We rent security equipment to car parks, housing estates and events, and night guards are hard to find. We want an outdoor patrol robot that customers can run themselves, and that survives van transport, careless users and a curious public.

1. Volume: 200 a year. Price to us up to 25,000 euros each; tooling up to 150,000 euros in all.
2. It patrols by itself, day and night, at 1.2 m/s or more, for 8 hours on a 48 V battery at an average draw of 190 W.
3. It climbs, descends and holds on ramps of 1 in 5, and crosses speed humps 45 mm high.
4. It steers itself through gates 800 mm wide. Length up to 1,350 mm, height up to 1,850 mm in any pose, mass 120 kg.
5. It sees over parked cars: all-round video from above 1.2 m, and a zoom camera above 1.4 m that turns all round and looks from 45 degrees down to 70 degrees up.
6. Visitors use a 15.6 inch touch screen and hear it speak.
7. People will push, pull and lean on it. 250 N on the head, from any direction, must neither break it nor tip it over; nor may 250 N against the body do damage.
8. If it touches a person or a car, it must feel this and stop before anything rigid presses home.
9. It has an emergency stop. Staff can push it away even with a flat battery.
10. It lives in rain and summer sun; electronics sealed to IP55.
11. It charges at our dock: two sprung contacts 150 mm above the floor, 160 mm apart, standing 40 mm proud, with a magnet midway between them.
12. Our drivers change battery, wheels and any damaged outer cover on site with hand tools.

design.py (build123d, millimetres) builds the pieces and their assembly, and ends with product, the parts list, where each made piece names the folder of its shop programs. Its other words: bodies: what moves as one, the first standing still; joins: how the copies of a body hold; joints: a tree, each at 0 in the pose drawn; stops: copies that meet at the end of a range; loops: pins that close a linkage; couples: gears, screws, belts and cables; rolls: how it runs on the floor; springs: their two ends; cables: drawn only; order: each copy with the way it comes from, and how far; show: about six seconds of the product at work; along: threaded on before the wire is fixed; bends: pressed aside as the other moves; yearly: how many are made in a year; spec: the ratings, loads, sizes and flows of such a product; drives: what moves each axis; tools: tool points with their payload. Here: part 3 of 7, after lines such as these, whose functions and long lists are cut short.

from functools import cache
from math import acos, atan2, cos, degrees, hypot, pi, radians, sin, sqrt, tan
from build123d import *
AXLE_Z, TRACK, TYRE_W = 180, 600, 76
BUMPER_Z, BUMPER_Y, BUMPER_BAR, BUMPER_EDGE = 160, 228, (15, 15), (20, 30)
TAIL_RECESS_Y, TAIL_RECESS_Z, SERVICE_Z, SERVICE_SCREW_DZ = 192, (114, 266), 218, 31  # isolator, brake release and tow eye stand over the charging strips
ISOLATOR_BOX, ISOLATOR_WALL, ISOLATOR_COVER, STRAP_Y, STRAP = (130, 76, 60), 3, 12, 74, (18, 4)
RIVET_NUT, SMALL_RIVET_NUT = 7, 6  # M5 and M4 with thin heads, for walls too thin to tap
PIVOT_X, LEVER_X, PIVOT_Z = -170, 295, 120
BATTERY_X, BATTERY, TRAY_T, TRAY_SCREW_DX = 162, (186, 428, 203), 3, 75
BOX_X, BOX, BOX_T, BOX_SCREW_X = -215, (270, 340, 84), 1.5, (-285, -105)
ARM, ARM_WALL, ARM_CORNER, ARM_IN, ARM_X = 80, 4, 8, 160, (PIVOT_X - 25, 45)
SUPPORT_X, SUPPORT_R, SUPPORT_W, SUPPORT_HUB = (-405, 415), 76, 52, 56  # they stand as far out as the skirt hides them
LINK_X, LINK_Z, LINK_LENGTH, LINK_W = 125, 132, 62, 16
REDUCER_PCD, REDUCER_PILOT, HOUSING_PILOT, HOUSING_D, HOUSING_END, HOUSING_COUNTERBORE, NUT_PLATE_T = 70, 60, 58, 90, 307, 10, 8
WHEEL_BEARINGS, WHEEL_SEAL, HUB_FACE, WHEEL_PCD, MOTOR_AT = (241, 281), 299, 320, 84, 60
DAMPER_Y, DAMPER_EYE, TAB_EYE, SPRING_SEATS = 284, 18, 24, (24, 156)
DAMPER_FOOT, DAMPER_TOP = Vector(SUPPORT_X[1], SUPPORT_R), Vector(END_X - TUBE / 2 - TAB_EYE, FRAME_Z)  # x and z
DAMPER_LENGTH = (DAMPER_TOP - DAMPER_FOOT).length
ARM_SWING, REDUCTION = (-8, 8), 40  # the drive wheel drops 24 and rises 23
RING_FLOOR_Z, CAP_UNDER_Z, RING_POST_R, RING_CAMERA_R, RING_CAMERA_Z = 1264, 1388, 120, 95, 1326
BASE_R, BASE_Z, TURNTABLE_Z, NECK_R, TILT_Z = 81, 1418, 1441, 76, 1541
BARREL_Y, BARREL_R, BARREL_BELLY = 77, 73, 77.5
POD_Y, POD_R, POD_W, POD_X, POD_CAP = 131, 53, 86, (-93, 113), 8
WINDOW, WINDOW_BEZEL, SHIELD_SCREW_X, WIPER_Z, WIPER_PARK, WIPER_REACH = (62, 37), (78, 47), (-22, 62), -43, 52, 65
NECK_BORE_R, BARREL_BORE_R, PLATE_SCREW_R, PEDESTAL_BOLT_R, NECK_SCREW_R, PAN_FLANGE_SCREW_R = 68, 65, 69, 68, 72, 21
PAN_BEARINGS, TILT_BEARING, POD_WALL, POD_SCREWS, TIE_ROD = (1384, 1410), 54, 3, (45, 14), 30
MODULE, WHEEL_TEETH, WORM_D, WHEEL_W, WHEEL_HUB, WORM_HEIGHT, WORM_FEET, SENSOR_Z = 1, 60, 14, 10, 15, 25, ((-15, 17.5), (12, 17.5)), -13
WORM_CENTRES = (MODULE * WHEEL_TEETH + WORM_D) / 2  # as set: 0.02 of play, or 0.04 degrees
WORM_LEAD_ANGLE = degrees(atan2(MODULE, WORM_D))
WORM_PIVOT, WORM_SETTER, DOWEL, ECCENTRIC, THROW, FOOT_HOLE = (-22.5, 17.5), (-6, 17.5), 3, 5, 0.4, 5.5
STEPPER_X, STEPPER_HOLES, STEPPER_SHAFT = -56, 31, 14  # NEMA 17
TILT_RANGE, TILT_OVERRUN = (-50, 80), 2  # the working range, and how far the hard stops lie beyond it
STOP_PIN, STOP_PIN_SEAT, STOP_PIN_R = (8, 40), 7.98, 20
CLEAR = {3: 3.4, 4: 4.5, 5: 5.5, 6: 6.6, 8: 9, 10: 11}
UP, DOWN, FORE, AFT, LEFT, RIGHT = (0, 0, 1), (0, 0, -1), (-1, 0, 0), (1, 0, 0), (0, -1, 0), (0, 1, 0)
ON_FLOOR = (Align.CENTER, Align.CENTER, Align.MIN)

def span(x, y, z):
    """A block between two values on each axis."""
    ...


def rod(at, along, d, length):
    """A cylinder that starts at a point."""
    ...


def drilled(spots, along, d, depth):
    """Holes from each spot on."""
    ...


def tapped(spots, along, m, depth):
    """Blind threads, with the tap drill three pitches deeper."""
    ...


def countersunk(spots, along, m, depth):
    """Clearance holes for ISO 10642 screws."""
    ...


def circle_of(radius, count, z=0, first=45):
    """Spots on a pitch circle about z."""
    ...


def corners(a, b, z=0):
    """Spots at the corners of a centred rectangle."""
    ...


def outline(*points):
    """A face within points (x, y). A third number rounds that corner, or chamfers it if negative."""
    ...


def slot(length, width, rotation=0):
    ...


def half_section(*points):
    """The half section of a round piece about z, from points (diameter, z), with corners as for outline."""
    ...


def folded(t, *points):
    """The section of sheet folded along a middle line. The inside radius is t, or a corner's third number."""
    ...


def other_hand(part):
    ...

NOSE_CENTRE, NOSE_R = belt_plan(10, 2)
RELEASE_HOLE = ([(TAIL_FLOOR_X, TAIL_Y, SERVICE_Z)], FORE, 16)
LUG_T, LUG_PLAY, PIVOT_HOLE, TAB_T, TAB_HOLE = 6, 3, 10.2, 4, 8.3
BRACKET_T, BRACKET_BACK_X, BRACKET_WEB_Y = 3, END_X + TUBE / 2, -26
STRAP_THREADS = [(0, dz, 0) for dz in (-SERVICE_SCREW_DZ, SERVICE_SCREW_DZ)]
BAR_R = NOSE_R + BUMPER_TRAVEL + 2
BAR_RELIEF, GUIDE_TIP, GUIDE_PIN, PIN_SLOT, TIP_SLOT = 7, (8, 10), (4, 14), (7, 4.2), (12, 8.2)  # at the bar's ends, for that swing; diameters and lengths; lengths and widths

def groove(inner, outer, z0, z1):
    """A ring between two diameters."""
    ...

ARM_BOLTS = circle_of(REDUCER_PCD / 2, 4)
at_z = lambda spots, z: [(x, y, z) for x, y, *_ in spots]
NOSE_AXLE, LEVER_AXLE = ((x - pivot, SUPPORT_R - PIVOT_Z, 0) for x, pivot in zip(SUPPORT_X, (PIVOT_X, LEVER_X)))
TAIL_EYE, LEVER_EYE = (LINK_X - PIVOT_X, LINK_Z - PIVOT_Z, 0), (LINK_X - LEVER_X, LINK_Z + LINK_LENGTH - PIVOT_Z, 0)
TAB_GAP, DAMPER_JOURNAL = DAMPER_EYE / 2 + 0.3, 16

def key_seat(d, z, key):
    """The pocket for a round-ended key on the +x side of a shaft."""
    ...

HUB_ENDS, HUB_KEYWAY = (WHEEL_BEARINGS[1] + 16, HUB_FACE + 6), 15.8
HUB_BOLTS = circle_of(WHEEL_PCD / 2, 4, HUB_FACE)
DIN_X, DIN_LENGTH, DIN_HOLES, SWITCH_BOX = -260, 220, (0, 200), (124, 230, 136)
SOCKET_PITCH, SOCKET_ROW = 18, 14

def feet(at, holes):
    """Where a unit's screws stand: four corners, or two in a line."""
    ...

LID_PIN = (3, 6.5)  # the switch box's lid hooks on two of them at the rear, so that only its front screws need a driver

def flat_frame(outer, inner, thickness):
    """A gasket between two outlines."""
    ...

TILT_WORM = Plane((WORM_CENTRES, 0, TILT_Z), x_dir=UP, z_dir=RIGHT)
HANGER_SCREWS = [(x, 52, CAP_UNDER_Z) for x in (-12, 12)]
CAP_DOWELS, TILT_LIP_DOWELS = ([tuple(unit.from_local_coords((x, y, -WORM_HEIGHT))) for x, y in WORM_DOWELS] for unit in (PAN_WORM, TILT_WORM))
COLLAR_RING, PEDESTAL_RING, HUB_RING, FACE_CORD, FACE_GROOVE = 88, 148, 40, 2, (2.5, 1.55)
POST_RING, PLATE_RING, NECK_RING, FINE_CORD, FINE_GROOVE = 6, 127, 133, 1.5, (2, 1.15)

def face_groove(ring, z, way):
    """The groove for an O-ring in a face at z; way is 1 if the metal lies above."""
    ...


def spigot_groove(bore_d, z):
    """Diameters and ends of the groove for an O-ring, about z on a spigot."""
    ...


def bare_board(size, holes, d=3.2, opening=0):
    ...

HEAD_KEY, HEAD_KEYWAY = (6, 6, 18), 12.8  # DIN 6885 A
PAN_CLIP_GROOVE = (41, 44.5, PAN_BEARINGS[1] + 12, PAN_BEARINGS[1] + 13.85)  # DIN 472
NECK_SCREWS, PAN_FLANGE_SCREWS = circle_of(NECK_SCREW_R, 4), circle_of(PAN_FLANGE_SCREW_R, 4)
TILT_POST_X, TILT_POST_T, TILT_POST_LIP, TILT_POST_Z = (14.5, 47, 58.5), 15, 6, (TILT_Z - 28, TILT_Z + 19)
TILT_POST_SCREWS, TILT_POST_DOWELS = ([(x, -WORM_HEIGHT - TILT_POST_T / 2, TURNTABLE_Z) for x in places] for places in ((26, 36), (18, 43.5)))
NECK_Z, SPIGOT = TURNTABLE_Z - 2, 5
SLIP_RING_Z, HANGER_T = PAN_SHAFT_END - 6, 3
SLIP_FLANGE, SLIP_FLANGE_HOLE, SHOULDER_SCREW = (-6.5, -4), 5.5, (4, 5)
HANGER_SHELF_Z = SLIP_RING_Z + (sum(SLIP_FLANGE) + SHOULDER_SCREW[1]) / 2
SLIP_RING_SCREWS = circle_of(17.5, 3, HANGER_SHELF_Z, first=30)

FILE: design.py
def make_slip_ring_hanger():
    t, shelf = HANGER_T, HANGER_SHELF_Z + HANGER_T / 2
    with BuildPart() as p:
        extrude(Plane.YZ * folded(t, (60, CAP_UNDER_Z - t / 2), (39, CAP_UNDER_Z - t / 2), (39, shelf), (-24, shelf)), 23, both=True)
        add([*drilled(HANGER_SCREWS, DOWN, CLEAR[4], t), rod((0, 0, shelf - t), UP, 25, 2 * t), *drilled(SLIP_RING_SCREWS, UP, 3, t)], mode=Mode.SUBTRACT)
    return p.part


# Worm drive of both head joints. The hardened worms run in synthetic gear grease. The bracket's x is the worm's axis; the wheel lies on -y.
# A worm runs in its own two bearings, between a shoulder and a screwed plug that is set to no end play. A beam coupling joins it to the motor, which takes none of its forces.
WORM_THREAD, WORM_SHOULDERS, WORM_STUB, WORM_COUPLING = 11, (-20, 20), (-35.5, -26.5), (5, 16, -49, -29)
WORM_BACKLASH, WORM_SEAT, WORM_JOURNAL = 0.05, 19.01, 8
WORM_ROOT = WORM_D - 2.5 * MODULE
WORM_GROOVE = pi * MODULE / 2 + WORM_BACKLASH - 2.5 * MODULE * tan(radians(20))
BRACKET_W, BRACKET_FLANGE, BRACKET_FLANGE_T, BRACKET_EAR, BRACKET_END, BRACKET_FLOOR, BRACKET_CHEEK = 24, 42, 6, (22, 6), 34, -9, 13
BRACKET_WINDOWS = ((STEPPER_X + BRACKET_FLANGE_T, -28), (-19.5, 19.5))  # for the coupling and for the wheel
WORM_SEATS, PLUG_THREAD, PLUG_NOSE, PLUG_RECESS = (WORM_SHOULDERS[0] - 6, WORM_SHOULDERS[1] + 6), 20, 2, 16  # M20 x 1
STEPPER_SCREWS = [(STEPPER_X, y, z) for y, z, _ in corners(STEPPER_HOLES, STEPPER_HOLES)]


def worm_section(stock=0):
    """With stock, the journals before they are ground."""
    (near, far), tip, journal = WORM_SHOULDERS, WORM_D + 2 * MODULE, WORM_JOURNAL + 2 * stock
    return half_section((0, WORM_STUB[0]), (5, WORM_STUB[0], -0.4), (5, WORM_STUB[1]), (journal, WORM_STUB[1], -0.4), (journal, near),
                        (11, near), (11, -WORM_THREAD - 2.5), (tip, -WORM_THREAD), (tip, WORM_THREAD), (11, WORM_THREAD + 2.5), (11, far), (journal, far), (journal, far + 6, -0.4), (0, far + 6))


def make_worm():
    lead, wide = pi * MODULE, WORM_GROOVE / 2 + 3 * MODULE * tan(radians(20))
    gap = half_section((WORM_ROOT, -WORM_GROOVE / 2), (WORM_ROOT + 6 * MODULE, -wide), (WORM_ROOT + 6 * MODULE, wide), (WORM_ROOT, WORM_GROOVE / 2))
    turn = Solid.sweep(gap, Wire([Edge.make_helix(lead, lead, WORM_D / 2)]), is_frenet=True)
    with BuildPart() as p:
        revolve(worm_section(), Axis.Z)
        for k in range(-5, 5):
            add(Pos(0, 0, k * lead) * turn, mode=Mode.SUBTRACT)
    return p.part


WHEEL_PITCH_R = MODULE * WHEEL_TEETH / cos(radians(WORM_LEAD_ANGLE)) / 2


def wheel_outline():
    """Involute teeth, one of them on +x."""
    base, tip, root = WHEEL_PITCH_R * cos(radians(20)), WHEEL_PITCH_R + MODULE, WHEEL_PITCH_R - 1.25 * MODULE
    involute = lambda r: tan(acos(base / r)) - acos(base / r)
    half = lambda r: degrees((pi / 2 - WORM_BACKLASH / 2) / WHEEL_TEETH + involute(WHEEL_PITCH_R) - involute(r))
    polar = lambda r, angle: (r * cos(radians(angle)), r * sin(radians(angle)))
    with BuildSketch(mode=Mode.PRIVATE) as s:
        with BuildLine():
            for k in range(WHEEL_TEETH):
                mid, step = 360 * k / WHEEL_TEETH, 360 / WHEEL_TEETH
                for side in (-1, 1):
                    ThreePointArc(*(polar(r, mid + side * half(r)) for r in (root, WHEEL_PITCH_R, tip)))
                Line(polar(tip, mid - half(tip)), polar(tip, mid + half(tip)))
                Line(polar(root, mid + half(root)), polar(root, mid + step - half(root)))
        make_face()
    return s.sketch.faces()[0]


def worm_wheel_section():
    w, tip = WHEEL_W / 2, 2 * (WHEEL_PITCH_R + MODULE)
    return half_section((20, -w - WHEEL_HUB, -0.5), (30, -w - WHEEL_HUB, -0.5), (30, -w), (tip, -w), (tip, w), (20, w, -0.5))


MAGNET_SPOT = Plane(circle_of(12.8, 1, SENSOR_Z)[0], z_dir=(1, 1, 0))
# Two pins in the tilt wheel meet the front of the tilt post, so the pods cannot wind up their leads. The pan wheel's seats stay empty
TILT_STOPS = (TILT_RANGE[0] - TILT_OVERRUN, TILT_RANGE[1] + TILT_OVERRUN)
STOP_PIN_ANGLE = degrees(acos((TILT_POST_X[0] - STOP_PIN[0] / 2) / STOP_PIN_R))
STOP_PINS = [circle_of(STOP_PIN_R, 1, WHEEL_W / 2, first=side * STOP_PIN_ANGLE - stop)[0] for side, stop in zip((1, -1), TILT_STOPS)]


def make_worm_wheel():
    twist, teeth = degrees(WHEEL_W / 2 * tan(radians(WORM_LEAD_ANGLE)) / WHEEL_PITCH_R), wheel_outline()
    with BuildPart() as p:
        loft([Pos(0, 0, side * WHEEL_W / 2) * Rot(0, 0, side * twist) * teeth for side in (-1, 1)], ruled=True)
        add(rod((0, 0, 0), DOWN, 40, WHEEL_W / 2), mode=Mode.SUBTRACT)
        add(rod((0, 0, 0), UP, 40, WHEEL_W / 2), mode=Mode.SUBTRACT)
        add(Solid.revolve(worm_wheel_section(), 360, Axis.Z) & rod((0, 0, -30), UP, 44, 60))
        add([span((0, HEAD_KEYWAY), (-3, 3), (-30, 30)), rod(MAGNET_SPOT.origin, MAGNET_SPOT.z_dir, 4.1, 5)], mode=Mode.SUBTRACT)
        add(drilled(STOP_PINS, DOWN, STOP_PIN_SEAT, WHEEL_W), mode=Mode.SUBTRACT)
    return p.part


def setter_slot():
    """For the eccentric pin, at the bracket's foot."""
    return Pos(*WORM_SETTER, -WORM_HEIGHT) * slot(ECCENTRIC + 1.5, ECCENTRIC)


def make_worm_bracket():
    w, f, floor, ((flange, _), (_, far)) = BRACKET_W / 2, BRACKET_FLANGE / 2, -WORM_HEIGHT, BRACKET_WINDOWS
    with BuildPart() as p:
        add(span((STEPPER_X, flange), (-f, f), (floor, f)))
        add(span((flange, BRACKET_END), (-w, w), (floor, BRACKET_CHEEK)))
        add(span((flange, far), (w, BRACKET_EAR[0]), (floor, floor + BRACKET_EAR[1])))
        add([span(window, (-w, w), (BRACKET_FLOOR, f)) for window in BRACKET_WINDOWS], mode=Mode.SUBTRACT)
        add([rod((BRACKET_END, 0, 0), FORE, d, BRACKET_END - x) for d, x in ((15, flange), (WORM_SEAT, WORM_SEATS[0]), (PLUG_THREAD, WORM_SEATS[1] + 0.5))], mode=Mode.SUBTRACT)
        add([rod((STEPPER_X, 0, 0), AFT, 22.05, BRACKET_FLANGE_T + 0.5), *drilled(STEPPER_SCREWS, AFT, CLEAR[3], BRACKET_FLANGE_T), rod((0, -w, SENSOR_Z), RIGHT, 4.1, BRACKET_W)], mode=Mode.SUBTRACT)
        add([*drilled(at_z(WORM_FEET, floor), UP, FOOT_HOLE, BRACKET_EAR[1]), rod((*WORM_PIVOT, floor), UP, DOWEL, BRACKET_EAR[1])], mode=Mode.SUBTRACT)
        extrude(setter_slot(), BRACKET_EAR[1], dir=UP, mode=Mode.SUBTRACT)
    return p.part


PLUG_HOLES = circle_of(5, 2, BRACKET_END, first=0)  # for a pin spanner


def bearing_plug_section():  # its nose bears on the outer ring only
    face, nose = WORM_SEATS[1], WORM_SEAT - 0.4
    return half_section((0, face + 1), (PLUG_RECESS, face + 1), (PLUG_RECESS, face), (nose, face), (nose, face + PLUG_NOSE), (PLUG_THREAD, face + PLUG_NOSE + 0.7), (PLUG_THREAD, BRACKET_END, -0.5), (0, BRACKET_END))


def make_bearing_plug():
    with BuildPart() as p:
        revolve(bearing_plug_section(), Axis.Z)
        add(drilled(PLUG_HOLES, DOWN, 3, 10), mode=Mode.SUBTRACT)
    return p.part


ECCENTRIC_ENDS, DRIVER_SLOT = (-5, BRACKET_EAR[1] + 2), (1, 1.5)


def eccentric_section():  # before its shank is cut
    (low, high), d = ECCENTRIC_ENDS, ECCENTRIC - 0.03
    return half_section((0, low), (d, low), (d, high, -0.3), (0, high))


def make_eccentric_pin():  # z = 0 at the bracket's foot
    (low, high), (width, depth) = ECCENTRIC_ENDS, DRIVER_SLOT
    with BuildPart() as p:
        revolve(eccentric_section(), Axis.Z)
        add([Pos(THROW, 0) * groove(DOWEL - 0.04, 10, low, 0), span((-5, 5), (-width / 2, width / 2), (high - depth, high))], mode=Mode.SUBTRACT)
    return p.part


# Head: tilt joint
TILT_POST_THREADS = [tuple(TILT_WORM.from_local_coords((x, y, -WORM_HEIGHT))) for x, y in WORM_FEET]
PLATE_GROOVE = spigot_groove(2 * BARREL_BORE_R, BARREL_Y - SPIGOT / 2)
PLATE_SCREWS = circle_of(PLATE_SCREW_R, 4)
HUB_Y = POD_Y - POD_W / 2
HUB_THREADS = corners(2 * POD_SCREWS[0], 2 * POD_SCREWS[1], HUB_Y)


def make_tilt_post():  # carries the tilt worm; dowelled to the turntable and to the bracket
    (front, back, edge), face = TILT_POST_X, -WORM_HEIGHT
    with BuildPart() as p:
        add(span((front, back), (face - TILT_POST_T, face), (TURNTABLE_Z, TILT_POST_Z[1])))
        add(span((back, edge), (face - TILT_POST_LIP, face), TILT_POST_Z))
        add([*tapped(TILT_POST_SCREWS, UP, 5, 11), *drilled(TILT_POST_THREADS, LEFT, 4, TILT_POST_LIP)], mode=Mode.SUBTRACT)
        add([*drilled(TILT_POST_DOWELS, UP, DOWEL, 7), *drilled(TILT_LIP_DOWELS, LEFT, DOWEL, TILT_POST_LIP)], mode=Mode.SUBTRACT)
    return p.part


def housing_outside(stock=0):
    """Barrel and neck about the tilt axis; stock lengthens them for machining."""
    with BuildPart() as p:
        with BuildSketch():
            with BuildLine():
                ThreePointArc((BARREL_R, -BARREL_Y), (BARREL_BELLY, 0), (BARREL_R, BARREL_Y))
                end = BARREL_Y + stock
                Polyline((BARREL_R, BARREL_Y), *[(BARREL_R, end)] * bool(stock), (0, end), (0, -end), *[(BARREL_R, -end)] * bool(stock), (BARREL_R, -BARREL_Y))
            make_face()
        revolve(axis=Axis.Y)
        add(rod((0, 0, 0), DOWN, 2 * NECK_R, TILT_Z - NECK_Z + stock))
    return p.part


SEAT_DEPTH, SEAT_LEAD_IN = SPIGOT + 1, 0.8


def spigot_seat(mouth, along, d):
    """A bore with a lead-in for the spigot's O-ring."""
    return rod(mouth, along, d, SEAT_DEPTH) + Solid.make_cone(d / 2 + SEAT_LEAD_IN, d / 2, SEAT_LEAD_IN, Plane(mouth, z_dir=along))


def make_head_housing():
    with BuildPart() as p:
        add(housing_outside())
        add([rod((0, -100, 0), RIGHT, 2 * BARREL_BORE_R - 2, 200), rod((0, 0, -20), DOWN, 2 * NECK_BORE_R - 2, 100)], mode=Mode.SUBTRACT)
        add(spigot_seat((0, 0, NECK_Z - TILT_Z), UP, 2 * NECK_BORE_R), mode=Mode.SUBTRACT)
        for side in (-1, 1):
            add(spigot_seat((0, side * BARREL_Y, 0), (0, -side, 0), 2 * BARREL_BORE_R), mode=Mode.SUBTRACT)
            add(tapped([(x, side * BARREL_Y, z) for x, z, _ in PLATE_SCREWS], (0, -side, 0), 3, 9), mode=Mode.SUBTRACT)
        add(tapped(at_z(NECK_SCREWS, NECK_Z - TILT_Z), UP, 4, 10), mode=Mode.SUBTRACT)
    return p.part


# The right tilt bearing locates the shaft: its outer ring lies between a support ring and a circlip. The left one slides in its H7 seat, with a wave spring behind it that takes up the stack's 0.6.
TILT_FLOAT, TILT_CLIP_GROOVE = 2.5, (*PAN_CLIP_GROOVE[:2], TILT_BEARING + 12, TILT_BEARING + 13.85)
PLATE_PORTS = [(WORM_CENTRES + y, -x, BARREL_Y + 3) for x, y in (*WORM_FEET, WORM_SETTER)]  # the tilt mesh is set through the right plate's; set screws shut them


def bearing_plate_section():  # about the tilt axis, z outward
    floor, face, spigot = TILT_BEARING - TILT_FLOAT, BARREL_Y + 3, 2 * BARREL_BORE_R - 0.06
    return half_section((35, floor - 3), (52, floor - 3, -1), (52, BARREL_Y - SPIGOT), (spigot, BARREL_Y - SPIGOT, -0.5), (spigot, BARREL_Y), (2 * BARREL_R, BARREL_Y), (2 * BARREL_R, face, -0.3), (42.02, face, -0.8), (42.02, floor), (35, floor))


def make_bearing_plate():
    with BuildPart() as p:
        revolve(bearing_plate_section(), Axis.Z)
        add([groove(*PLATE_GROOVE), groove(*TILT_CLIP_GROOVE), *countersunk(at_z(PLATE_SCREWS, BARREL_Y + 3), DOWN, 3, 3), *drilled(PLATE_PORTS, DOWN, 6, SPIGOT + 3)], mode=Mode.SUBTRACT)
    return p.part


TILT_END, TILT_CABLE_Y = HUB_Y + 8, 32
TILT_KEYS = (-HUB_Y + 11, -WHEEL_HUB / 2, HUB_Y - 11)
TILT_RELIEFS = [(18.4, 20, y - 1, y + 1) for y in (-HUB_Y, HUB_Y)]


def tilt_shaft_section():  # z to the right
    w = WHEEL_W / 2
    return half_section((10, -TILT_END, -0.8), (20, -TILT_END, -0.8), (20, w), (26, w, -0.3), (26, TILT_BEARING, -0.3), (20, TILT_BEARING), (20, TILT_END, -0.8), (10, TILT_END, -0.8))


def make_tilt_shaft():
    with BuildPart() as p:
        revolve(tilt_shaft_section(), Axis.Z)
        add([groove(*relief) for relief in TILT_RELIEFS], mode=Mode.SUBTRACT)
        add([*(key_seat(20, z, HEAD_KEY) for z in TILT_KEYS), rod((0, 0, TILT_CABLE_Y), RIGHT, 10, 14)], mode=Mode.SUBTRACT)
    return p.part


TILT_HUB_ENDS = (TILT_BEARING + 13, HUB_Y)
TILT_SEAL_LAND = 29.97  # DIN 3760; hard anodising brings it to 30


def tilt_hub_section():
    inner, face = TILT_HUB_ENDS[0], BARREL_Y + 3.5
    return half_section((20, inner, -0.3), (TILT_SEAL_LAND, inner, -0.8), (TILT_SEAL_LAND, face), (2 * BARREL_R, face), (2 * BARREL_R, HUB_Y, 7), (20, HUB_Y, -0.3))


def make_tilt_hub():
    with BuildPart() as p:
        revolve(tilt_hub_section(), Axis.Z)
        add([span((0, HEAD_KEYWAY), (-3, 3), TILT_HUB_ENDS), *drilled(HUB_THREADS, DOWN, 4, 8), face_groove(HUB_RING, HUB_Y, -1)], mode=Mode.SUBTRACT)
    return p.part


# Pods. Body and shields lie about the pod's axis; the caps, the glass and the lamp have z along the way they face.
POD_BODY_X = (POD_X[0] + POD_CAP, POD_X[1] - POD_CAP)
POD_MOUNT_HOLES = [(x, POD_W / 2, z) for x, z, _ in HUB_THREADS]
POD_SHIELD_HOLES = [(x, -POD_W / 2, 0) for x in SHIELD_SCREW_X]
TIE_RODS = [(TIE_ROD, TIE_ROD, 0), (-TIE_ROD, -TIE_ROD, 0)]
SLED_SCREWS = [(x, 0, 0) for x in (-14, 14)]
POD_SPIGOT, WINDOW_T = 6, 2
POD_GASKET, POD_GASKET_SQUEEZED, DRIVER_HOLE, SEALING_WASHER = 1, 0.8, 8, 1
POD_TUBE_X = (POD_BODY_X[0] + POD_GASKET_SQUEEZED, POD_BODY_X[1] - POD_GASKET_SQUEEZED)
POD_DRIVER_HOLES = [(x, -y, z) for x, y, z in POD_MOUNT_HOLES]


def pod_face(width, radius):
    """A circle with two flat sides."""
    with BuildSketch(mode=Mode.PRIVATE) as s:
        Circle(radius)
        Rectangle(width, 2 * radius + 2, mode=Mode.INTERSECT)
        fillet(s.vertices(), 4)
    return s.sketch


def pod_outside():
    return pod_face(POD_W, POD_R)


def pod_inside(play=0):
    return pod_face(POD_W - 2 * POD_WALL - 2 * play, POD_R - POD_WALL - play)


def window_seat():
    return pod_face(WINDOW_BEZEL[0] + 0.4, WINDOW_BEZEL[1] + 0.2)


def window_opening():
    return pod_face(WINDOW[0] - 8, WINDOW[1] - 4)


def make_pod_body():  # for the left side: the hub lies on +y
    with BuildPart() as p:
        with BuildSketch(Plane.YZ.offset(POD_TUBE_X[0])):
            add(pod_outside())
            add(pod_inside(), mode=Mode.SUBTRACT)
        extrude(amount=POD_TUBE_X[1] - POD_TUBE_X[0])
        add([rod((0, POD_W / 2, 0), LEFT, 34, 5), *drilled(POD_MOUNT_HOLES, LEFT, CLEAR[4], 5)], mode=Mode.SUBTRACT)
        add([*drilled(POD_DRIVER_HOLES, RIGHT, DRIVER_HOLE, 5), *drilled(POD_SHIELD_HOLES, RIGHT, SMALL_RIVET_NUT, 5)], mode=Mode.SUBTRACT)
    return p.part


def make_pod_gasket():
    return flat_frame(pod_outside(), pod_inside(0.1), POD_GASKET)


def pod_cap():
    with BuildPart() as p:
        extrude(pod_outside(), POD_CAP, dir=UP)
        chamfer(p.edges().group_by(Axis.Z)[-1], 1.5)
        extrude(pod_inside(0.2), POD_SPIGOT, dir=DOWN)
    return p.part


def make_pod_front():
    with BuildPart() as p:
        add(pod_cap())
        extrude(Plane.XY.offset(POD_CAP) * window_seat(), WINDOW_T, dir=DOWN, mode=Mode.SUBTRACT)
        extrude(window_opening(), 20, both=True, mode=Mode.SUBTRACT)
        add([*tapped(at_z(TIE_RODS, -POD_SPIGOT), UP, 4, 7), *tapped([(0, WIPER_Z, -POD_SPIGOT)], UP, 6, 6), rod((0, WIPER_Z, 0), UP, 3.2, POD_CAP)], mode=Mode.SUBTRACT)
    return p.part


def make_pod_back():
    with BuildPart() as p:
        add(pod_cap())
        add([*drilled([(-x, y, -POD_SPIGOT) for x, y, _ in TIE_RODS], UP, CLEAR[4], 20), *tapped(at_z(SLED_SCREWS, -POD_SPIGOT), UP, 4, 8)], mode=Mode.SUBTRACT)
    return p.part


def make_window_bezel():
    with BuildPart() as p:
        with BuildSketch():
            add(pod_face(*WINDOW_BEZEL))
            add(pod_face(WINDOW[0] + 0.6, WINDOW[1] + 0.3), mode=Mode.SUBTRACT)
            with Locations((0, WIPER_Z + 0.5)):
                Circle(4.5 / 2, mode=Mode.SUBTRACT)
        extrude(amount=WINDOW_T)
    return p.part


def make_left_shield():
    t, y, knee, roof = 1, POD_W / 2 + SEALING_WASHER + 0.5, 32, radians(53)
    apex = knee + y * tan(roof)
    with BuildPart() as p:
        section = folded(t, (-y, -30), (-y, knee, 2), (0, apex, 51), (70 * cos(roof), apex - 70 * sin(roof)))
        extrude(Plane.YZ.offset(-110) * section, POD_X[1] + 113, dir=AFT)
        extrude(Plane.XZ * outline((-60, -31), (-94, 30), (-101, 60), (-120, 60), (-120, -31)), 60, both=True, mode=Mode.SUBTRACT)
        fillet(p.edges().filter_by(Axis.Y).group_by(Axis.Z)[0], 5)
        add(drilled([(x, -y - t, z) for x, _, z in POD_SHIELD_HOLES], RIGHT, CLEAR[4], 3), mode=Mode.SUBTRACT)
    return p.part


def make_right_shield():
    return other_hand(make_left_shield())


SLED_X, SLED_Z, SLED_T, LAMP_SLED_Z, LAMP_BOARD_X = POD_BODY_X[1] - POD_SPIGOT, -27, 5, -44, -64
ZOOM_SCREWS = [(x, 0, SLED_Z) for x in (-45, 5)]
LAMP_BOARD, LAMP_BOARD_HOLES, EMITTERS = (50, 76, 1.6), [(x, y, 0) for x, y in ((0, 33), (0, -33))], [(x, y, 0) for x in (-11, 11) for y in (-20, 0, 20)]


def make_camera_sled():  # thick enough to hold the camera within 0.05 degrees a g
    t = SLED_T
    with BuildPart() as p:
        extrude(Plane.XZ * folded(t, (SLED_X - t / 2, 10), (SLED_X - t / 2, SLED_Z - t / 2, 1.5 * t), (-52, SLED_Z - t / 2)), 25, both=True)
        add([*drilled([(SLED_X, y, 0) for y, _, _ in SLED_SCREWS], FORE, CLEAR[4], t), *drilled(ZOOM_SCREWS, DOWN, CLEAR[3], t)], mode=Mode.SUBTRACT)
    return p.part


def make_lamp_sled():
    t, floor = 2, LAMP_SLED_Z
    with BuildPart() as p:
        extrude(Plane.XZ * folded(t, (SLED_X - t / 2, 10), (SLED_X - t / 2, floor), (LAMP_BOARD_X + t / 2, floor), (LAMP_BOARD_X + t / 2, 39)), 19, both=True)
        add(drilled([(SLED_X, y, 0) for y, _, _ in SLED_SCREWS], FORE, CLEAR[4], t), mode=Mode.SUBTRACT)
        add(drilled([(LAMP_BOARD_X, y, z) for y, z, _ in LAMP_BOARD_HOLES], AFT, 4.2, t), mode=Mode.SUBTRACT)
    return p.part


def make_lamp_board():
    return bare_board(LAMP_BOARD, LAMP_BOARD_HOLES)

# Standard parts
FASTENERS = {
    "Panel screw": "ISO7380 M5x20", "Cover screw": "ISO7380 M4x16", "Cover bolt": "ISO4762 M6x80", "Crown bolt": "ISO7380 M6x70",
    "Liner screw": "ISO7380 M5x16", "Lamp screw": "TAPPING 2.9x9.5", "Speaker screw": "ISO7380 M3x8", "Fascia screw": "ISO7380 M5x16", "Ranger screw": "ISO7380 M4x10",
    "Block screw": "ISO7380 M5x25", "Strip screw": "ISO10642 M4x25", "Strip nut": "ISO10511 M4", "Guide screw": "ISO4762 M6x10", "Guide pin": "ISO2338 {}x{}".format(*GUIDE_PIN), "Puck nut": "ISO4035 M12", "Dock nut": "ISO4035 M12",
    "Front axle bolt": "ISO4762 M10x80", "Rear axle bolt": "ISO4762 M10x140", "Axle nut": "ISO10511 M10", "Damper washer": "ISO7089 M10", "Link bolt": "ISO4017 M8x25",
    "Pivot screw": "ISO4762 M10x120", "Pivot nut": "ISO10511 M10", "Damper bolt": "ISO4762 M8x40", "Damper nut": "ISO10511 M8",
    "Isolator screw": "ISO7380 M5x10", "Isolator cover screw": "TAPPING 2.9x19", "Release screw": "ISO7380 M5x20", "Tow nut": "ISO10511 M6", "Entry screw": "ISO4762 M4x25", "Entry nut": "CLINCH M4",
    "Reducer screw": "ISO4762 M6x16", "Servo screw": "ISO4762 M5x16", "Housing screw": "ISO4762 M8x70", "Hub screw": "ISO4017 M10x25", "Wheel bolt": "ISO4017 M8x16",
    "Pan screw": "ISO7380 M5x12", "Tray screw": "ISO7380 M5x16", "Bar screw": "ISO4762 M5x16", "Deck screw": "ISO7380 M5x16", "Deck unit screw": "ISO7380 M4x10", "Rail screw": "ISO7380 M5x16",
    "Box screw": "ISO7380 M5x12", "Box unit screw": "ISO7380 M4x8", "Fan screw": "ISO7380 M3x8", "Lid screw": "ISO7380 M3x6", "Lid nut": "CLINCH M3", "Standoff": "STANDOFF M3x16", "Board screw": "ISO7380 M3x6",
    "Spine bolt": "ISO4762 M8x25", "Collar bolt": "ISO4762 M8x30", "Lidar screw": "ISO4762 M6x10", "Lidar dowel": "ISO2338 4x8", "Lidar foot screw": "ISO4762 M5x16", "Notch screw": "ISO4762 M5x65",
    "Visor screw": "ISO7380 M5x16", "Visor plate screw": "TAPPING 2.9x9.5", "Screen screw": "ISO7380 M4x8", "Screen bracket screw": "ISO7380 M5x16", "Post screw": "ISO10642 M5x12", "Cap screw": "ISO10642 M5x20", "Camera screw": "ISO7380 M3x6",
    "Pedestal bolt": "ISO4762 M6x20", "Pan flange screw": "ISO4762 M4x12", "Neck screw": "ISO4762 M4x12", "Tilt post screw": "ISO4762 M5x16", "Hanger screw": "ISO4762 M4x10",
    "Pan unit screw": "ISO4762 M4x14", "Tilt unit screw": "ISO4762 M4x12", "Stepper screw": "ISO4762 M3x10", "Unit washer": "ISO7089 M4", "Port screw": "ISO4026 M6x6", "Head dowel": "ISO2338 3x10", "Tilt stop pin": f"ISO2338 {STOP_PIN[0]}x{STOP_PIN[1]}", "Home magnet": "MAGNET 4x2", "Plate screw": "ISO10642 M3x10",
    "Pod screw": "ISO4762 M4x10", "Shield screw": "ISO7380 M4x12", "Tie rod": "ROD M4x203", "Dome nut": "DIN1587 M4", "Sled screw": "ISO7380 M4x8", "Camera sled screw": "ISO7380 M4x12", "Zoom screw": "ISO7380 M3x10", "Lamp board screw": "ISO7380 M3x6", "Sled nut": "CLINCH M3", "Pivot O-ring": "ORING 30x3.5",
    **{f"{name} O-ring": f"ORING {ring}x{FACE_CORD}" for name, ring in (("Collar", COLLAR_RING), ("Pedestal", PEDESTAL_RING), ("Hub", HUB_RING))},
    **{f"{name} O-ring": f"ORING {ring}x{FINE_CORD}" for name, ring in (("Post", POST_RING), ("Plate", PLATE_RING), ("Neck", NECK_RING))},
}
WASHERS, CLINCH_NUTS = {4: (4.3, 9, 0.8), 10: (10.5, 20, 2)}, {3: (4.2, 6.3, 1.5), 4: (5.4, 7.9, 2)}  # hole, outside, height
FLATS = {4: 7, 5: 8, 6: 10, 8: 13, 10: 16, 12: 18}
HEADS = {"ISO4762": {3: (5.5, 3), 4: (7, 4), 5: (8.5, 5), 6: (10, 6), 8: (13, 8), 10: (16, 10)}, "ISO7380": {3: (5.7, 1.65), 4: (7.6, 2.2), 5: (9.5, 2.75), 6: (10.5, 3.3)}, "TAPPING": {2.9: (5.5, 2.4)}, "ISO4017": {8: (13, 5.3), 10: (16, 6.4)}}
NUTS = {"ISO10511": {4: (3.2, 5), 6: (5.2, 7), 8: (6.8, 9.2), 10: (8.4, 11.4)}, "ISO4035": {12: (6, 6)}, "DIN1587": {4: (3.2, 8)}}


def hexagon(flats, z, height):
    with BuildPart() as p:
        with BuildSketch(Plane.XY.offset(z)):
            RegularPolygon(flats / 2, 6, major_radius=False)
        extrude(amount=height)
    return p.part


def round_part(*points):
    with BuildPart() as p:
        revolve(half_section(*points), Axis.Z)
    return p.part


@cache
def standard(size):
    kind, numbers = size.split()
    m, length = (*map(float, numbers.lstrip("M").split("x")), 0)[:2]
    with BuildPart() as p:
        if kind in HEADS:
            d, height = HEADS[kind][m]
            add(round_part((0, -length), (m, -length, -0.12 * m), (m, 0), (0, 0)))
            if kind == "ISO4017":
                add(hexagon(d, 0, height))
            else:
                add(round_part((0, 0), (d, 0), *([(d, height, -0.1 * m)] if kind == "ISO4762" else [(d, 0.2 * height), (0.85 * d, 0.6 * height), (0.6 * d, height)]), (0, height)))
                add(hexagon(0.55 * m if kind != "ISO4762" else 0.8 * m, 0.45 * height, height), mode=Mode.SUBTRACT)
        elif kind == "ISO10642":
            add(round_part((0, -length), (m, -length, -0.1 * m), (m, -0.62 * m), (2.24 * m, 0), (0, 0)))
            add(hexagon(0.6 * m, -0.4 * m, m), mode=Mode.SUBTRACT)
        elif kind in NUTS:
            body, height = NUTS[kind][m]
            add(hexagon(FLATS[m], 0, body))
            if height > body:
                add(round_part((0, body), (0.94 * FLATS[m], body), (0.94 * FLATS[m], height, 3 if kind == "DIN1587" else 0.8), (0, height)))
            add(rod((0, 0, 0), UP, m, 5.5 if kind == "DIN1587" else height), mode=Mode.SUBTRACT)
        elif kind in ("ISO4026", "ROD"):
            add(round_part((0, -length), (m, -length, -0.12 * m), (m, 0), (0, 0)))
        elif kind in ("ISO2338", "MAGNET"):
            add(round_part((0, 0), (m, 0, -0.2), (m, length, -0.2), (0, length)))
        elif kind == "ORING":
            Torus((m + length) / 2, length / 2)
        elif kind == "STANDOFF":
            add(groove(m, 4.2, 0, length))
        elif kind == "CLINCH":
            hole, d, height = CLINCH_NUTS[m]
            add(round_part((m, -0.9), (hole, -0.9), (hole, 0), (d, 0), (d, height), (m, height)))
        elif kind == "ISO7089":
            add(groove(*WASHERS[m][:2], 0, WASHERS[m][2]))
    return p.part


def fastener(name):
    return standard(FASTENERS[name])


BEARINGS = {"6205": (25, 33.6, 52, 15), "6004": (20, 27, 42, 12), "698": (8, 11.5, 19, 6)}


def raceway(number, play=0):
    """The inner ring's groove; with play, the row of balls in it, which is drawn as a bead on the outer ring"""
    _, split, _, width = BEARINGS[number]
    return [(split + play - deep, width / 2 + along * (width / 8 - play / 2)) for deep, along in ((0, -1), (1, -1), (1, 1), (0, 1))]


@cache
def inner_ring(number):
    bore_d, split, _, width = BEARINGS[number]
    return round_part((bore_d, 0, -0.4), (split, 0), *raceway(number), (split, width), (bore_d, width, -0.4))


@cache
def outer_ring(number):
    _, split, outer, width = BEARINGS[number]
    return round_part((split + 0.1, 0.3), (outer - 0.3 * (outer - split), 0.3), (outer - 0.3 * (outer - split), 0), (outer, 0, -0.4), (outer, width, -0.4), (outer - 0.3 * (outer - split), width), (outer - 0.3 * (outer - split), width - 0.3), (split + 0.1, width - 0.3), *raceway(number, 0.1)[::-1])


def make_rivet_nut(m, d, threaded, floor=0):  # its bulge is left undrawn
    with BuildPart() as p:
        add(rod((0, 0, 0), DOWN, d, threaded[1] + floor))
        add([rod((0, 0, 0), DOWN, m + 0.3, threaded[0]), rod((0, 0, 0), DOWN, m, threaded[1])], mode=Mode.SUBTRACT)
    return p.part


def make_lip_seal(shaft, outer):
    return round_part((shaft, 2), (shaft + 3, 0), (outer, 0, -0.5), (outer, 7), (shaft + 3, 7), (shaft, 4))


def make_circlip(bore_d, groove_d, thickness):
    with BuildPart() as p:
        add(groove(bore_d - 4, groove_d - 0.1, 0, thickness))
        add(span((0, 40), (-4, 4), (0, thickness)), mode=Mode.SUBTRACT)
    return p.part


def make_key(shaft, key):
    with BuildPart() as p:
        add(key_seat(shaft, 0, key))
    return p.part


def make_lock_nut():  # KM4
    with BuildPart() as p:
        add(round_part((20, 0, -0.3), (32, 0), (32, 4), (27, 6), (20, 6, -0.3)))
        with PolarLocations(16, 4):
            Box(4, 4, 20, mode=Mode.SUBTRACT)
    return p.part


def make_lid_pin():  # z = 0 under its head; its ribbed neck clinches in the sheet
    d, length = LID_PIN
    return round_part((0, -0.5), (5.2, -0.5), (5.2, 0), (d + 0.08, 0), (d + 0.08, BOX_T), (d, BOX_T), (d, length, -0.5), (0, length))


def make_grommet():  # in the tail bracket, round the brake release's cables
    hole, t = RELEASE_HOLE[2], BRACKET_T
    return round_part((13.5, -1.5, 0.6), (hole + 4, -1.5, 0.6), (hole + 4, 0), (hole, 0), (hole, t), (hole + 1, t), (hole - 0.5, t + 2), (13.5, t + 2))


def make_shoulder_screw():  # ISO 7379; z = 0 at the shoulder's foot
    d, length = SHOULDER_SCREW
    with BuildPart() as p:
        add(round_part((0, -6), (3, -6, -0.4), (3, 0), (d, 0), (d, length), (7, length), (7, length + 3, -0.3), (0, length + 3)))
        add(hexagon(2, length + 1.2, 2), mode=Mode.SUBTRACT)
    return p.part


def make_wave_spring():  # drawn 0.3 higher than its room
    t, high = 0.5, TILT_FLOAT + 0.3
    with BuildPart() as p:
        crests = [(x, t / 2 if k % 4 < 2 else high - t / 2) for k, x in enumerate((-22, -19, -14, -10, -3, 3, 10, 14, 19, 22))]
        extrude(Plane.XZ * folded(t, *crests), 22, both=True)
        add(groove(35, 41.5, 0, high), mode=Mode.INTERSECT)
    return p.part


def make_grease_nipple():  # DIN 71412 A
    with BuildPart() as p:
        add([round_part((0, -5.5), (6, -5.5, -0.5), (6, 0), (4.8, 3), (4.8, 6), (6.5, 7.5), (4, 10), (0, 10)), hexagon(7, 0, 3)])
    return p.part


# Bought units of the drive
SERVO_X, SERVO_LENGTH = -75, 140
SERVO_AXIS = Plane((SERVO_X, 0, MOTOR_AT), x_dir=UP, z_dir=FORE)
SERVO_BOLTS = circle_of(35, 4)  # 60 mm servo flange
BRAKE_PIVOT, BRAKE_REACH, BRAKE_ABUTMENT, BRAKE_SWING = (34, 0, 105), 32, 62, 12  # the brake's hand lever, and where its Bowden cable bears


def make_reducer():
    with BuildPart() as p:
        add(span((-40, 40), (-40, 40), (MOTOR_AT - 40, MOTOR_AT + 40)))
        add(span((SERVO_X, -40), (-32, 32), (MOTOR_AT - 32, MOTOR_AT + 32)))
        chamfer(p.edges().filter_by(Axis.Z).group_by(Axis.X)[-1], 10)
        add([rod((0, 0, MOTOR_AT), UP, 80, ARM_IN - MOTOR_AT), rod((0, 0, ARM_IN), UP, REDUCER_PILOT - 0.05, 3)])
        add([rod((0, 0, 50), UP, 20.1, 120), rod((0, 0, 119.9), UP, 40.2, 20.2), *drilled(at_z(ARM_BOLTS, ARM_IN), DOWN, 6, 14)], mode=Mode.SUBTRACT)
        add([SERVO_AXIS * hole for hole in (rod((0, 0, 0), DOWN, 50, 3.5), rod((0, 0, 0), DOWN, 24.1, 70), rod((0, 0, -39.9), DOWN, 32.2, 10.2), *drilled(SERVO_BOLTS, DOWN, 5, 11))], mode=Mode.SUBTRACT)
    return p.part


def make_reducer_output():
    with BuildPart() as p:
        add(round_part((0, 50.1), (20, 50.1), (20, 120), (40, 120), (40, 140), (20, 140), (20, 198, -1), (0, 198)))
        add(key_seat(20, 183, (6, 6, 25)))
    return p.part


def make_reducer_input():
    with BuildPart() as p:
        add(round_part((0, -64), (24, -64), (24, -50), (32, -50), (32, -40), (24, -40), (24, -5), (14, -5), (14, -31), (0, -31)))
        add(span((0, 9.3), (-2.5, 2.5), (-31, 0)), mode=Mode.SUBTRACT)
    return p.part


def make_servo():
    with BuildPart() as p:
        Box(60, 60, SERVO_LENGTH, align=ON_FLOOR)
        chamfer(p.edges().filter_by(Axis.Z), 18)
        with BuildSketch():
            RectangleRounded(60, 60, 4)
        extrude(amount=7)
        add([rod((0, 0, 0), DOWN, 49.96, 3), span((-44, -30), (-12, 12), (50, 90))])
        x, _, z = BRAKE_PIVOT
        add([*(span((30, x + 4), ys, (z - 5, z + 5)) for ys in ((-7, -3.1), (3.1, 7))), rod((x, -7, z), RIGHT, 3, 14), span((30, x + BRAKE_REACH + 6), (-6, 6), (BRAKE_ABUTMENT, BRAKE_ABUTMENT + 5))])
        add(rod((x + BRAKE_REACH, 0, BRAKE_ABUTMENT), UP, 5.2, 5), mode=Mode.SUBTRACT)
        add([*drilled(SERVO_BOLTS, UP, CLEAR[5], 7), rod((0, 0, -3), UP, 14.1, 33), rod((0, 0, 19.9), UP, 30.2, 70.2)], mode=Mode.SUBTRACT)
    return p.part


def make_brake_lever():
    x, _, z = BRAKE_PIVOT
    with BuildPart() as p:
        with BuildSketch(Plane.XZ):
            with Locations((x + BRAKE_REACH / 2, z)):
                SlotOverall(BRAKE_REACH + 7, 7)
            with Locations((x, z)):
                Circle(3.1 / 2, mode=Mode.SUBTRACT)
        extrude(amount=3, both=True)
    return p.part


RELEASE_PLATE, RELEASE_PIVOT, RELEASE_SWING, RELEASE_NECK = (40, 76, 4), (0, 6, 12), 90, 20
RELEASE_NIPPLES = [(side * 3, 2.5, RELEASE_PIVOT[2] - 4) for side in (-1, 1)]  # where the cables hang in the lever, which draws them 7.5


def make_release_base():  # z outward from the fascia, y up
    (_, y, z), t = RELEASE_PIVOT, RELEASE_PLATE[2]
    with BuildPart() as p:
        with BuildSketch():
            RectangleRounded(*RELEASE_PLATE[:2], 6)
        extrude(amount=t)
        add([span((-12, 12), (y - 9, y + 8), (t, z + 9)), span((-12, 12), (-24, -10), (t, z - 4)), rod((0, 0, 0), DOWN, 15, RELEASE_NECK)])
        add([span((-7.1, 7.1), (y - 9, y + 4), (t, z + 9)), span((-7.1, 7.1), (y - 9, y + 8), (t, z + 4)), *drilled(STRAP_THREADS, UP, CLEAR[5], t), *drilled(RELEASE_NIPPLES, DOWN, 5.2, z + RELEASE_NECK)], mode=Mode.SUBTRACT)
        add(rod((-12, y, z), AFT, 4, 24))
    return p.part


def make_release_lever():  # with its lock
    _, y, z = RELEASE_PIVOT
    with BuildPart() as p:
        add([rod((-7, y, z), AFT, 8, 14), span((-7, 7), (-25, y), (z - 4, z + 4)), rod((0, -17, z), UP, 12, 7)])
        add(rod((-7, y, z), AFT, 4.1, 14), mode=Mode.SUBTRACT)
    return p.part


def make_tow_eye():
    with BuildPart() as p:
        add(round_part((0, -16), (6, -16, -0.7), (6, 0), (17, 0), (17, 3), (10, 7), (0, 7)))
        with Locations((0, 0, 17)):
            Torus(11, 3, rotation=(90, 0, 0))
    return p.part


def make_servo_rotor():
    with BuildPart() as p:
        add([round_part((0, -30), (14, -30, -0.5), (14, 20), (30, 20), (30, 90), (0, 90)), key_seat(14, -17, (5, 5, 20))])
    return p.part


def make_coupling():
    with BuildPart() as p:
        add(round_part((20, 168, -0.5), (55, 168, -1), (55, 192), (51, 192), (51, 209), (55, 209), (55, 233, -1), (25, 233, -0.5), (25, 201), (20, 201)))
        add([span((0, HEAD_KEYWAY), (-3, 3), (168, 201)), span((0, HUB_KEYWAY), (-4, 4), (201, 233))], mode=Mode.SUBTRACT)
    return p.part


def make_rim():
    mid, face = TRACK / 2, HUB_FACE + 4
    with BuildPart() as p:
        add(round_part((50, HUB_FACE), (195, HUB_FACE, 6), (195, mid - 31), (224, mid - 31), (224, mid - 28), (203, mid - 28), (203, mid + 28), (224, mid + 28), (224, mid + 31), (195, mid + 31), (195, face, 3), (50, face)))
        add(drilled(HUB_BOLTS, UP, CLEAR[8], 4), mode=Mode.SUBTRACT)
    return p.part


def make_tyre():  # 3.00-8
    mid, w, d = TRACK / 2, TYRE_W / 2, 2 * AXLE_Z
    with BuildPart() as p:
        add(round_part((203, mid - 28), (226, mid - 28), (262, mid - w, 20), (d, mid - w, 24), (d, mid + w, 24), (262, mid + w, 20), (226, mid + 28), (203, mid + 28)))
        add([groove(d - 8, d + 2, mid + k - 2, mid + k + 2) for k in (-18, -6, 6, 18)], mode=Mode.SUBTRACT)
    return p.part


def damper_stroke(angle):
    """How far the damper is pushed in when the swing arm has turned by that angle."""
    lever = Vector(LEVER_X, PIVOT_Z)
    tail, eye = Vector(PIVOT_X, PIVOT_Z) + Vector(TAIL_EYE).rotate(Axis.Z, angle) - lever, Vector(LEVER_EYE)
    apart = acos((tail.length**2 + eye.length**2 - LINK_LENGTH**2) / (2 * tail.length * eye.length))
    turn = degrees(atan2(tail.Y, tail.X) - apart - atan2(eye.Y, eye.X))
    return round(DAMPER_LENGTH - (DAMPER_TOP - lever - Vector(LEVER_AXLE).rotate(Axis.Z, turn)).length, 2)


PISTON, BUMP_STOP = (120, 126), (28, 27, 83)  # along the damper; the stop's diameter and ends
DAMPER_STROKE = sorted(map(damper_stroke, ARM_SWING))


def damper_end(points, z, bore_d):
    with BuildPart() as p:
        add([round_part(*points), rod((0, -DAMPER_EYE / 2, z), RIGHT, round(bore_d) + 12, DAMPER_EYE)])
        add(rod((0, -20, z), RIGHT, bore_d, 40), mode=Mode.SUBTRACT)
    return p.part


def make_damper_rod():
    (low, high), seat = PISTON, SPRING_SEATS[0]
    return damper_end([(0, 0), (14, 0), (14, 18), (46, 18), (46, seat), (34, seat), (34, BUMP_STOP[1]), (10, BUMP_STOP[1]), (10, low), (22, low), (22, high), (0, high)], 0, DAMPER_JOURNAL)


def make_damper_body():
    (low, high), foot, top = (z + stroke for z, stroke in zip(PISTON, DAMPER_STROKE)), BUMP_STOP[2] + 2, DAMPER_LENGTH
    return damper_end([(10.1, foot), (28, foot, -1), (28, top - 15, -1), (14, top - 15), (14, top), (0, top), (0, high), (22.1, high), (22.1, low), (10.1, low)], top, 8.1)


def make_bump_stop():  # on the damper's rod; it stiffens to 450 N over the stroke
    d, low, high = BUMP_STOP
    return round_part((10, low), (d, low), (d, high - 16), (d - 8, high, 2), (10, high))


def make_link_ball():  # with its two sealing washers; z along its bore
    with BuildPart() as p:
        Sphere(7.9)
        Cylinder(5.5, LINK_W)
        Cylinder(4.02, LINK_W, mode=Mode.SUBTRACT)
    return p.part


def make_link():  # a male and a female rod end; their lock nut holds the length at which the body stands level
    eyes = [(0, 0, 0), (0, LINK_LENGTH, 0)]
    with BuildPart() as p:
        with Locations(*eyes):
            Cylinder(12, 9)
        add([rod((0, 10, 0), RIGHT, 8, 16), rod((0, 22, 0), RIGHT, 13, LINK_LENGTH - 33)])
        with Locations(*eyes):
            Sphere(7.95, mode=Mode.SUBTRACT)
    return p.part


def make_support_hub():  # the wheel's inner sleeve with its bearings; z outward from the wheel's middle
    h = SUPPORT_HUB / 2
    return round_part((PIVOT_HOLE, -h), (24, -h), (24, -8), (30, -8), (30, 8), (24, 8), (24, h), (PIVOT_HOLE, h))


def make_support_wheel():  # two rows of six rollers, which are drawn fast on their pins
    r, half = SUPPORT_W / 4, SUPPORT_R * sin(radians(15))
    pin, end = SUPPORT_R - r, SUPPORT_R * cos(radians(15))
    with BuildPart() as roller:
        with BuildSketch():
            with BuildLine():
                ThreePointArc((-half, end), (0, SUPPORT_R), (half, end))
                Polyline((half, end), (half, pin + 3), (half + 4, pin + 3), (half + 4, pin), (-half - 4, pin), (-half - 4, pin + 3), (-half, pin + 3), (-half, end))
            make_face()
        revolve(axis=Axis((0, pin, 0), AFT))
    with BuildPart() as row:
        Cylinder(SUPPORT_R - 4, 12)
        for k in range(6):
            add(Rot(0, 0, 60 * k) * span((-half - 1, half + 1), (pin - r - 1.5, SUPPORT_R), (-r, r)), mode=Mode.SUBTRACT)
        add([Rot(0, 0, 60 * k) * roller.part for k in range(6)])
    with BuildPart() as p:
        add([Pos(0, 0, r) * row.part, Pos(0, 0, -r) * Rot(0, 0, 30) * row.part])
        Cylinder(24, SUPPORT_W)
        add([rod((0, 0, -SUPPORT_W), UP, 24.1, 2 * SUPPORT_W), rod((0, 0, -8.1), UP, 30.2, 16.2)], mode=Mode.SUBTRACT)
    return p.part


def make_safety_edge():
    back, (depth, height), grip = BAR_R + BUMPER_BAR[0] - 6, BUMPER_EDGE, BUMPER_BAR[1] / 2
    section = [(back, -height / 2, 2), (back + depth, -height / 2, 13), (back + depth, height / 2, 13), (back, height / 2, 2), (back, grip), (back + 6, grip), (back + 6, -grip), (back, -grip)]
    with BuildPart() as p:
        revolve(Pos(NOSE_CENTRE, 0) * Rot(0, 0, 155) * half_section(*((2 * r, *rest) for r, *rest in section)), Axis((NOSE_CENTRE, 0, 0), UP), 50)
        add(span((-700, 0), (-BUMPER_Y, BUMPER_Y), (-50, 50)), mode=Mode.INTERSECT)
    return p.part


# Bought electrics
def cased_unit(size, holes, fins=0, sockets=0, rows=1):
    """A unit with M4 threads underneath, cooling fins on top and rows of sockets on +x."""
    length, width, height = size
    with BuildPart() as p:
        Box(length, width, height, align=ON_FLOOR)
        fillet(p.edges().filter_by(Axis.Z), 3)
        if fins:
            with Locations((0, 0, height)), GridLocations(0, (width - 16) / fins, 1, fins):
                Box(length, (width - 16) / fins / 2, 12, mode=Mode.SUBTRACT)
        if sockets:
            with Locations(*((length / 2, 0, height / 2 - 2 + SOCKET_ROW * (k - (rows - 1) / 2)) for k in range(rows))), GridLocations(0, SOCKET_PITCH, 1, sockets):
                Box(4, 14, 11, mode=Mode.SUBTRACT)
        add(drilled(feet((0, 0), holes), UP, 4, 9), mode=Mode.SUBTRACT)
    return p.part


BATTERY_POLES, CHARGE_PORT = [(60, y, BATTERY[2]) for y in (-150, 150)], (60, 44, 12)


def make_battery():
    with BuildPart() as p:
        Box(*BATTERY, align=ON_FLOOR)
        fillet(p.edges(), 6)
        add(drilled(BATTERY_POLES, UP, 26, 16))
        with Locations((CHARGE_PORT[0], 0, BATTERY[2])):
            Box(20, *CHARGE_PORT[1:], align=ON_FLOOR)
    return p.part


def make_din_rail():  # EN 60715, 35 x 7.5
    with BuildPart() as p:
        extrude(Plane.XZ * outline((-17.5, 7.5), (-17.5, 6.5), (-13.5, 6.5), (-13.5, 0), (13.5, 0), (13.5, 6.5), (17.5, 6.5), (17.5, 7.5), (12.5, 7.5), (12.5, 1), (-12.5, 1), (-12.5, 7.5)), DIN_LENGTH / 2, both=True)
        add(drilled(feet((0, 0), DIN_HOLES), UP, CLEAR[5], 1), mode=Mode.SUBTRACT)
    return p.part


# The rail's devices stand side by side between two end clamps
END_CLAMP, SPLITTER, CONTACTOR, SAFETY_RELAY = (52, 10, 54), (78, 27, 56), (76, 45, 86), (98, 45, 110)
ROW_WIDTHS = [width for _, width, _ in (END_CLAMP, SPLITTER, CONTACTOR, CONTACTOR, SAFETY_RELAY, END_CLAMP)]
LEFT_CLAMP_Y, SPLITTER_Y, *CONTACTOR_Y, SAFETY_RELAY_Y, RIGHT_CLAMP_Y = (sum(ROW_WIDTHS[:k]) + (width - sum(ROW_WIDTHS)) / 2 for k, width in enumerate(ROW_WIDTHS))


def rail_device(size):
    """A device that clips on the DIN rail, with a terminal shoulder on each side."""
    length, width, height = size
    a = length / 2
    with BuildPart() as p:
        foot = [(-a, 3), (-18.5, 3), (-16.9, 6.5), (-17.5, 6.5), (-17.5, 7.5), (17.5, 7.5), (17.5, 6.5), (16.9, 6.5), (18.5, 3), (a, 3)]
        extrude(Plane.XZ * outline(*foot, (a, 50), (a - 18, 50), (a - 18, height, 2), (18 - a, height, 2), (18 - a, 50), (-a, 50)), width / 2, both=True)
    return p.part


# Breaker and fuse stand in a box of their own in the rear fascia. Its flap opens on their handles only; the cover stays over the terminals. z outward, y up
BREAKER, FUSE_HOLDER, POLE_PITCH, GLAND_Z, ISOLATOR_EAR_T = (84, 36, 74), (84, 18, 74), 18, 33, 4
ISOLATOR_GLANDS = [(side, k * POLE_PITCH) for side, places in ((-1, (-1, 0, 1)), (1, (-1, 0))) for k in places]  # on the left the pack's two leads and the fused one, on the right those to the contactors
ISOLATOR_EARS, ISOLATOR_BOSSES = corners(2 * STRAP_Y, 2 * SERVICE_SCREW_DZ), corners(ISOLATOR_BOX[0] - 12, ISOLATOR_BOX[1] - 12)
ISOLATOR_FACE = ISOLATOR_BOX[2] + ISOLATOR_COVER
FLAP, FLAP_PIVOT, FLAP_SWING = (70, 64, 12), (0, 36, ISOLATOR_FACE + 6), 90


def isolator_walls(z, height):
    with BuildPart() as p:
        with BuildSketch(Plane.XY.offset(z)):
            RectangleRounded(*ISOLATOR_BOX[:2], 6)
            RectangleRounded(*(size - 2 * ISOLATOR_WALL for size in ISOLATOR_BOX[:2]), 3, mode=Mode.SUBTRACT)
            with Locations(*ISOLATOR_BOSSES):
                Circle(4.5)
        extrude(amount=height)
    return p.part


def make_isolator_box():
    width, _, depth = ISOLATOR_BOX
    with BuildPart() as p:
        add(isolator_walls(0, depth))
        with BuildSketch():
            RectangleRounded(*ISOLATOR_BOX[:2], 6)
        extrude(amount=ISOLATOR_WALL)
        with Locations(*ISOLATOR_EARS):
            Box(20, 12, ISOLATOR_EAR_T, align=ON_FLOOR)
        extrude(Plane.XZ * Pos(0, ISOLATOR_WALL) * outline((-13.5, 0), (13.5, 0), (13.5, 6.5), (17.5, 6.5), (17.5, 7.5), (-17.5, 7.5), (-17.5, 6.5), (-13.5, 6.5)), 35, both=True)
        add([span((-10, 10), sorted((side * 1.5 * POLE_PITCH, side * 35)), (ISOLATOR_WALL, 24)) for side in (-1, 1)])
        for side, y in ISOLATOR_GLANDS:
            add(rod((side * width / 2, y, GLAND_Z), (side, 0, 0), 16, 16))
            add(rod((side * (width / 2 - ISOLATOR_WALL), y, GLAND_Z), (side, 0, 0), 7.2, 20), mode=Mode.SUBTRACT)
        add([*drilled(ISOLATOR_EARS, UP, CLEAR[5], ISOLATOR_EAR_T), *drilled(at_z(ISOLATOR_BOSSES, depth), DOWN, 2.3, 10)], mode=Mode.SUBTRACT)
    return p.part
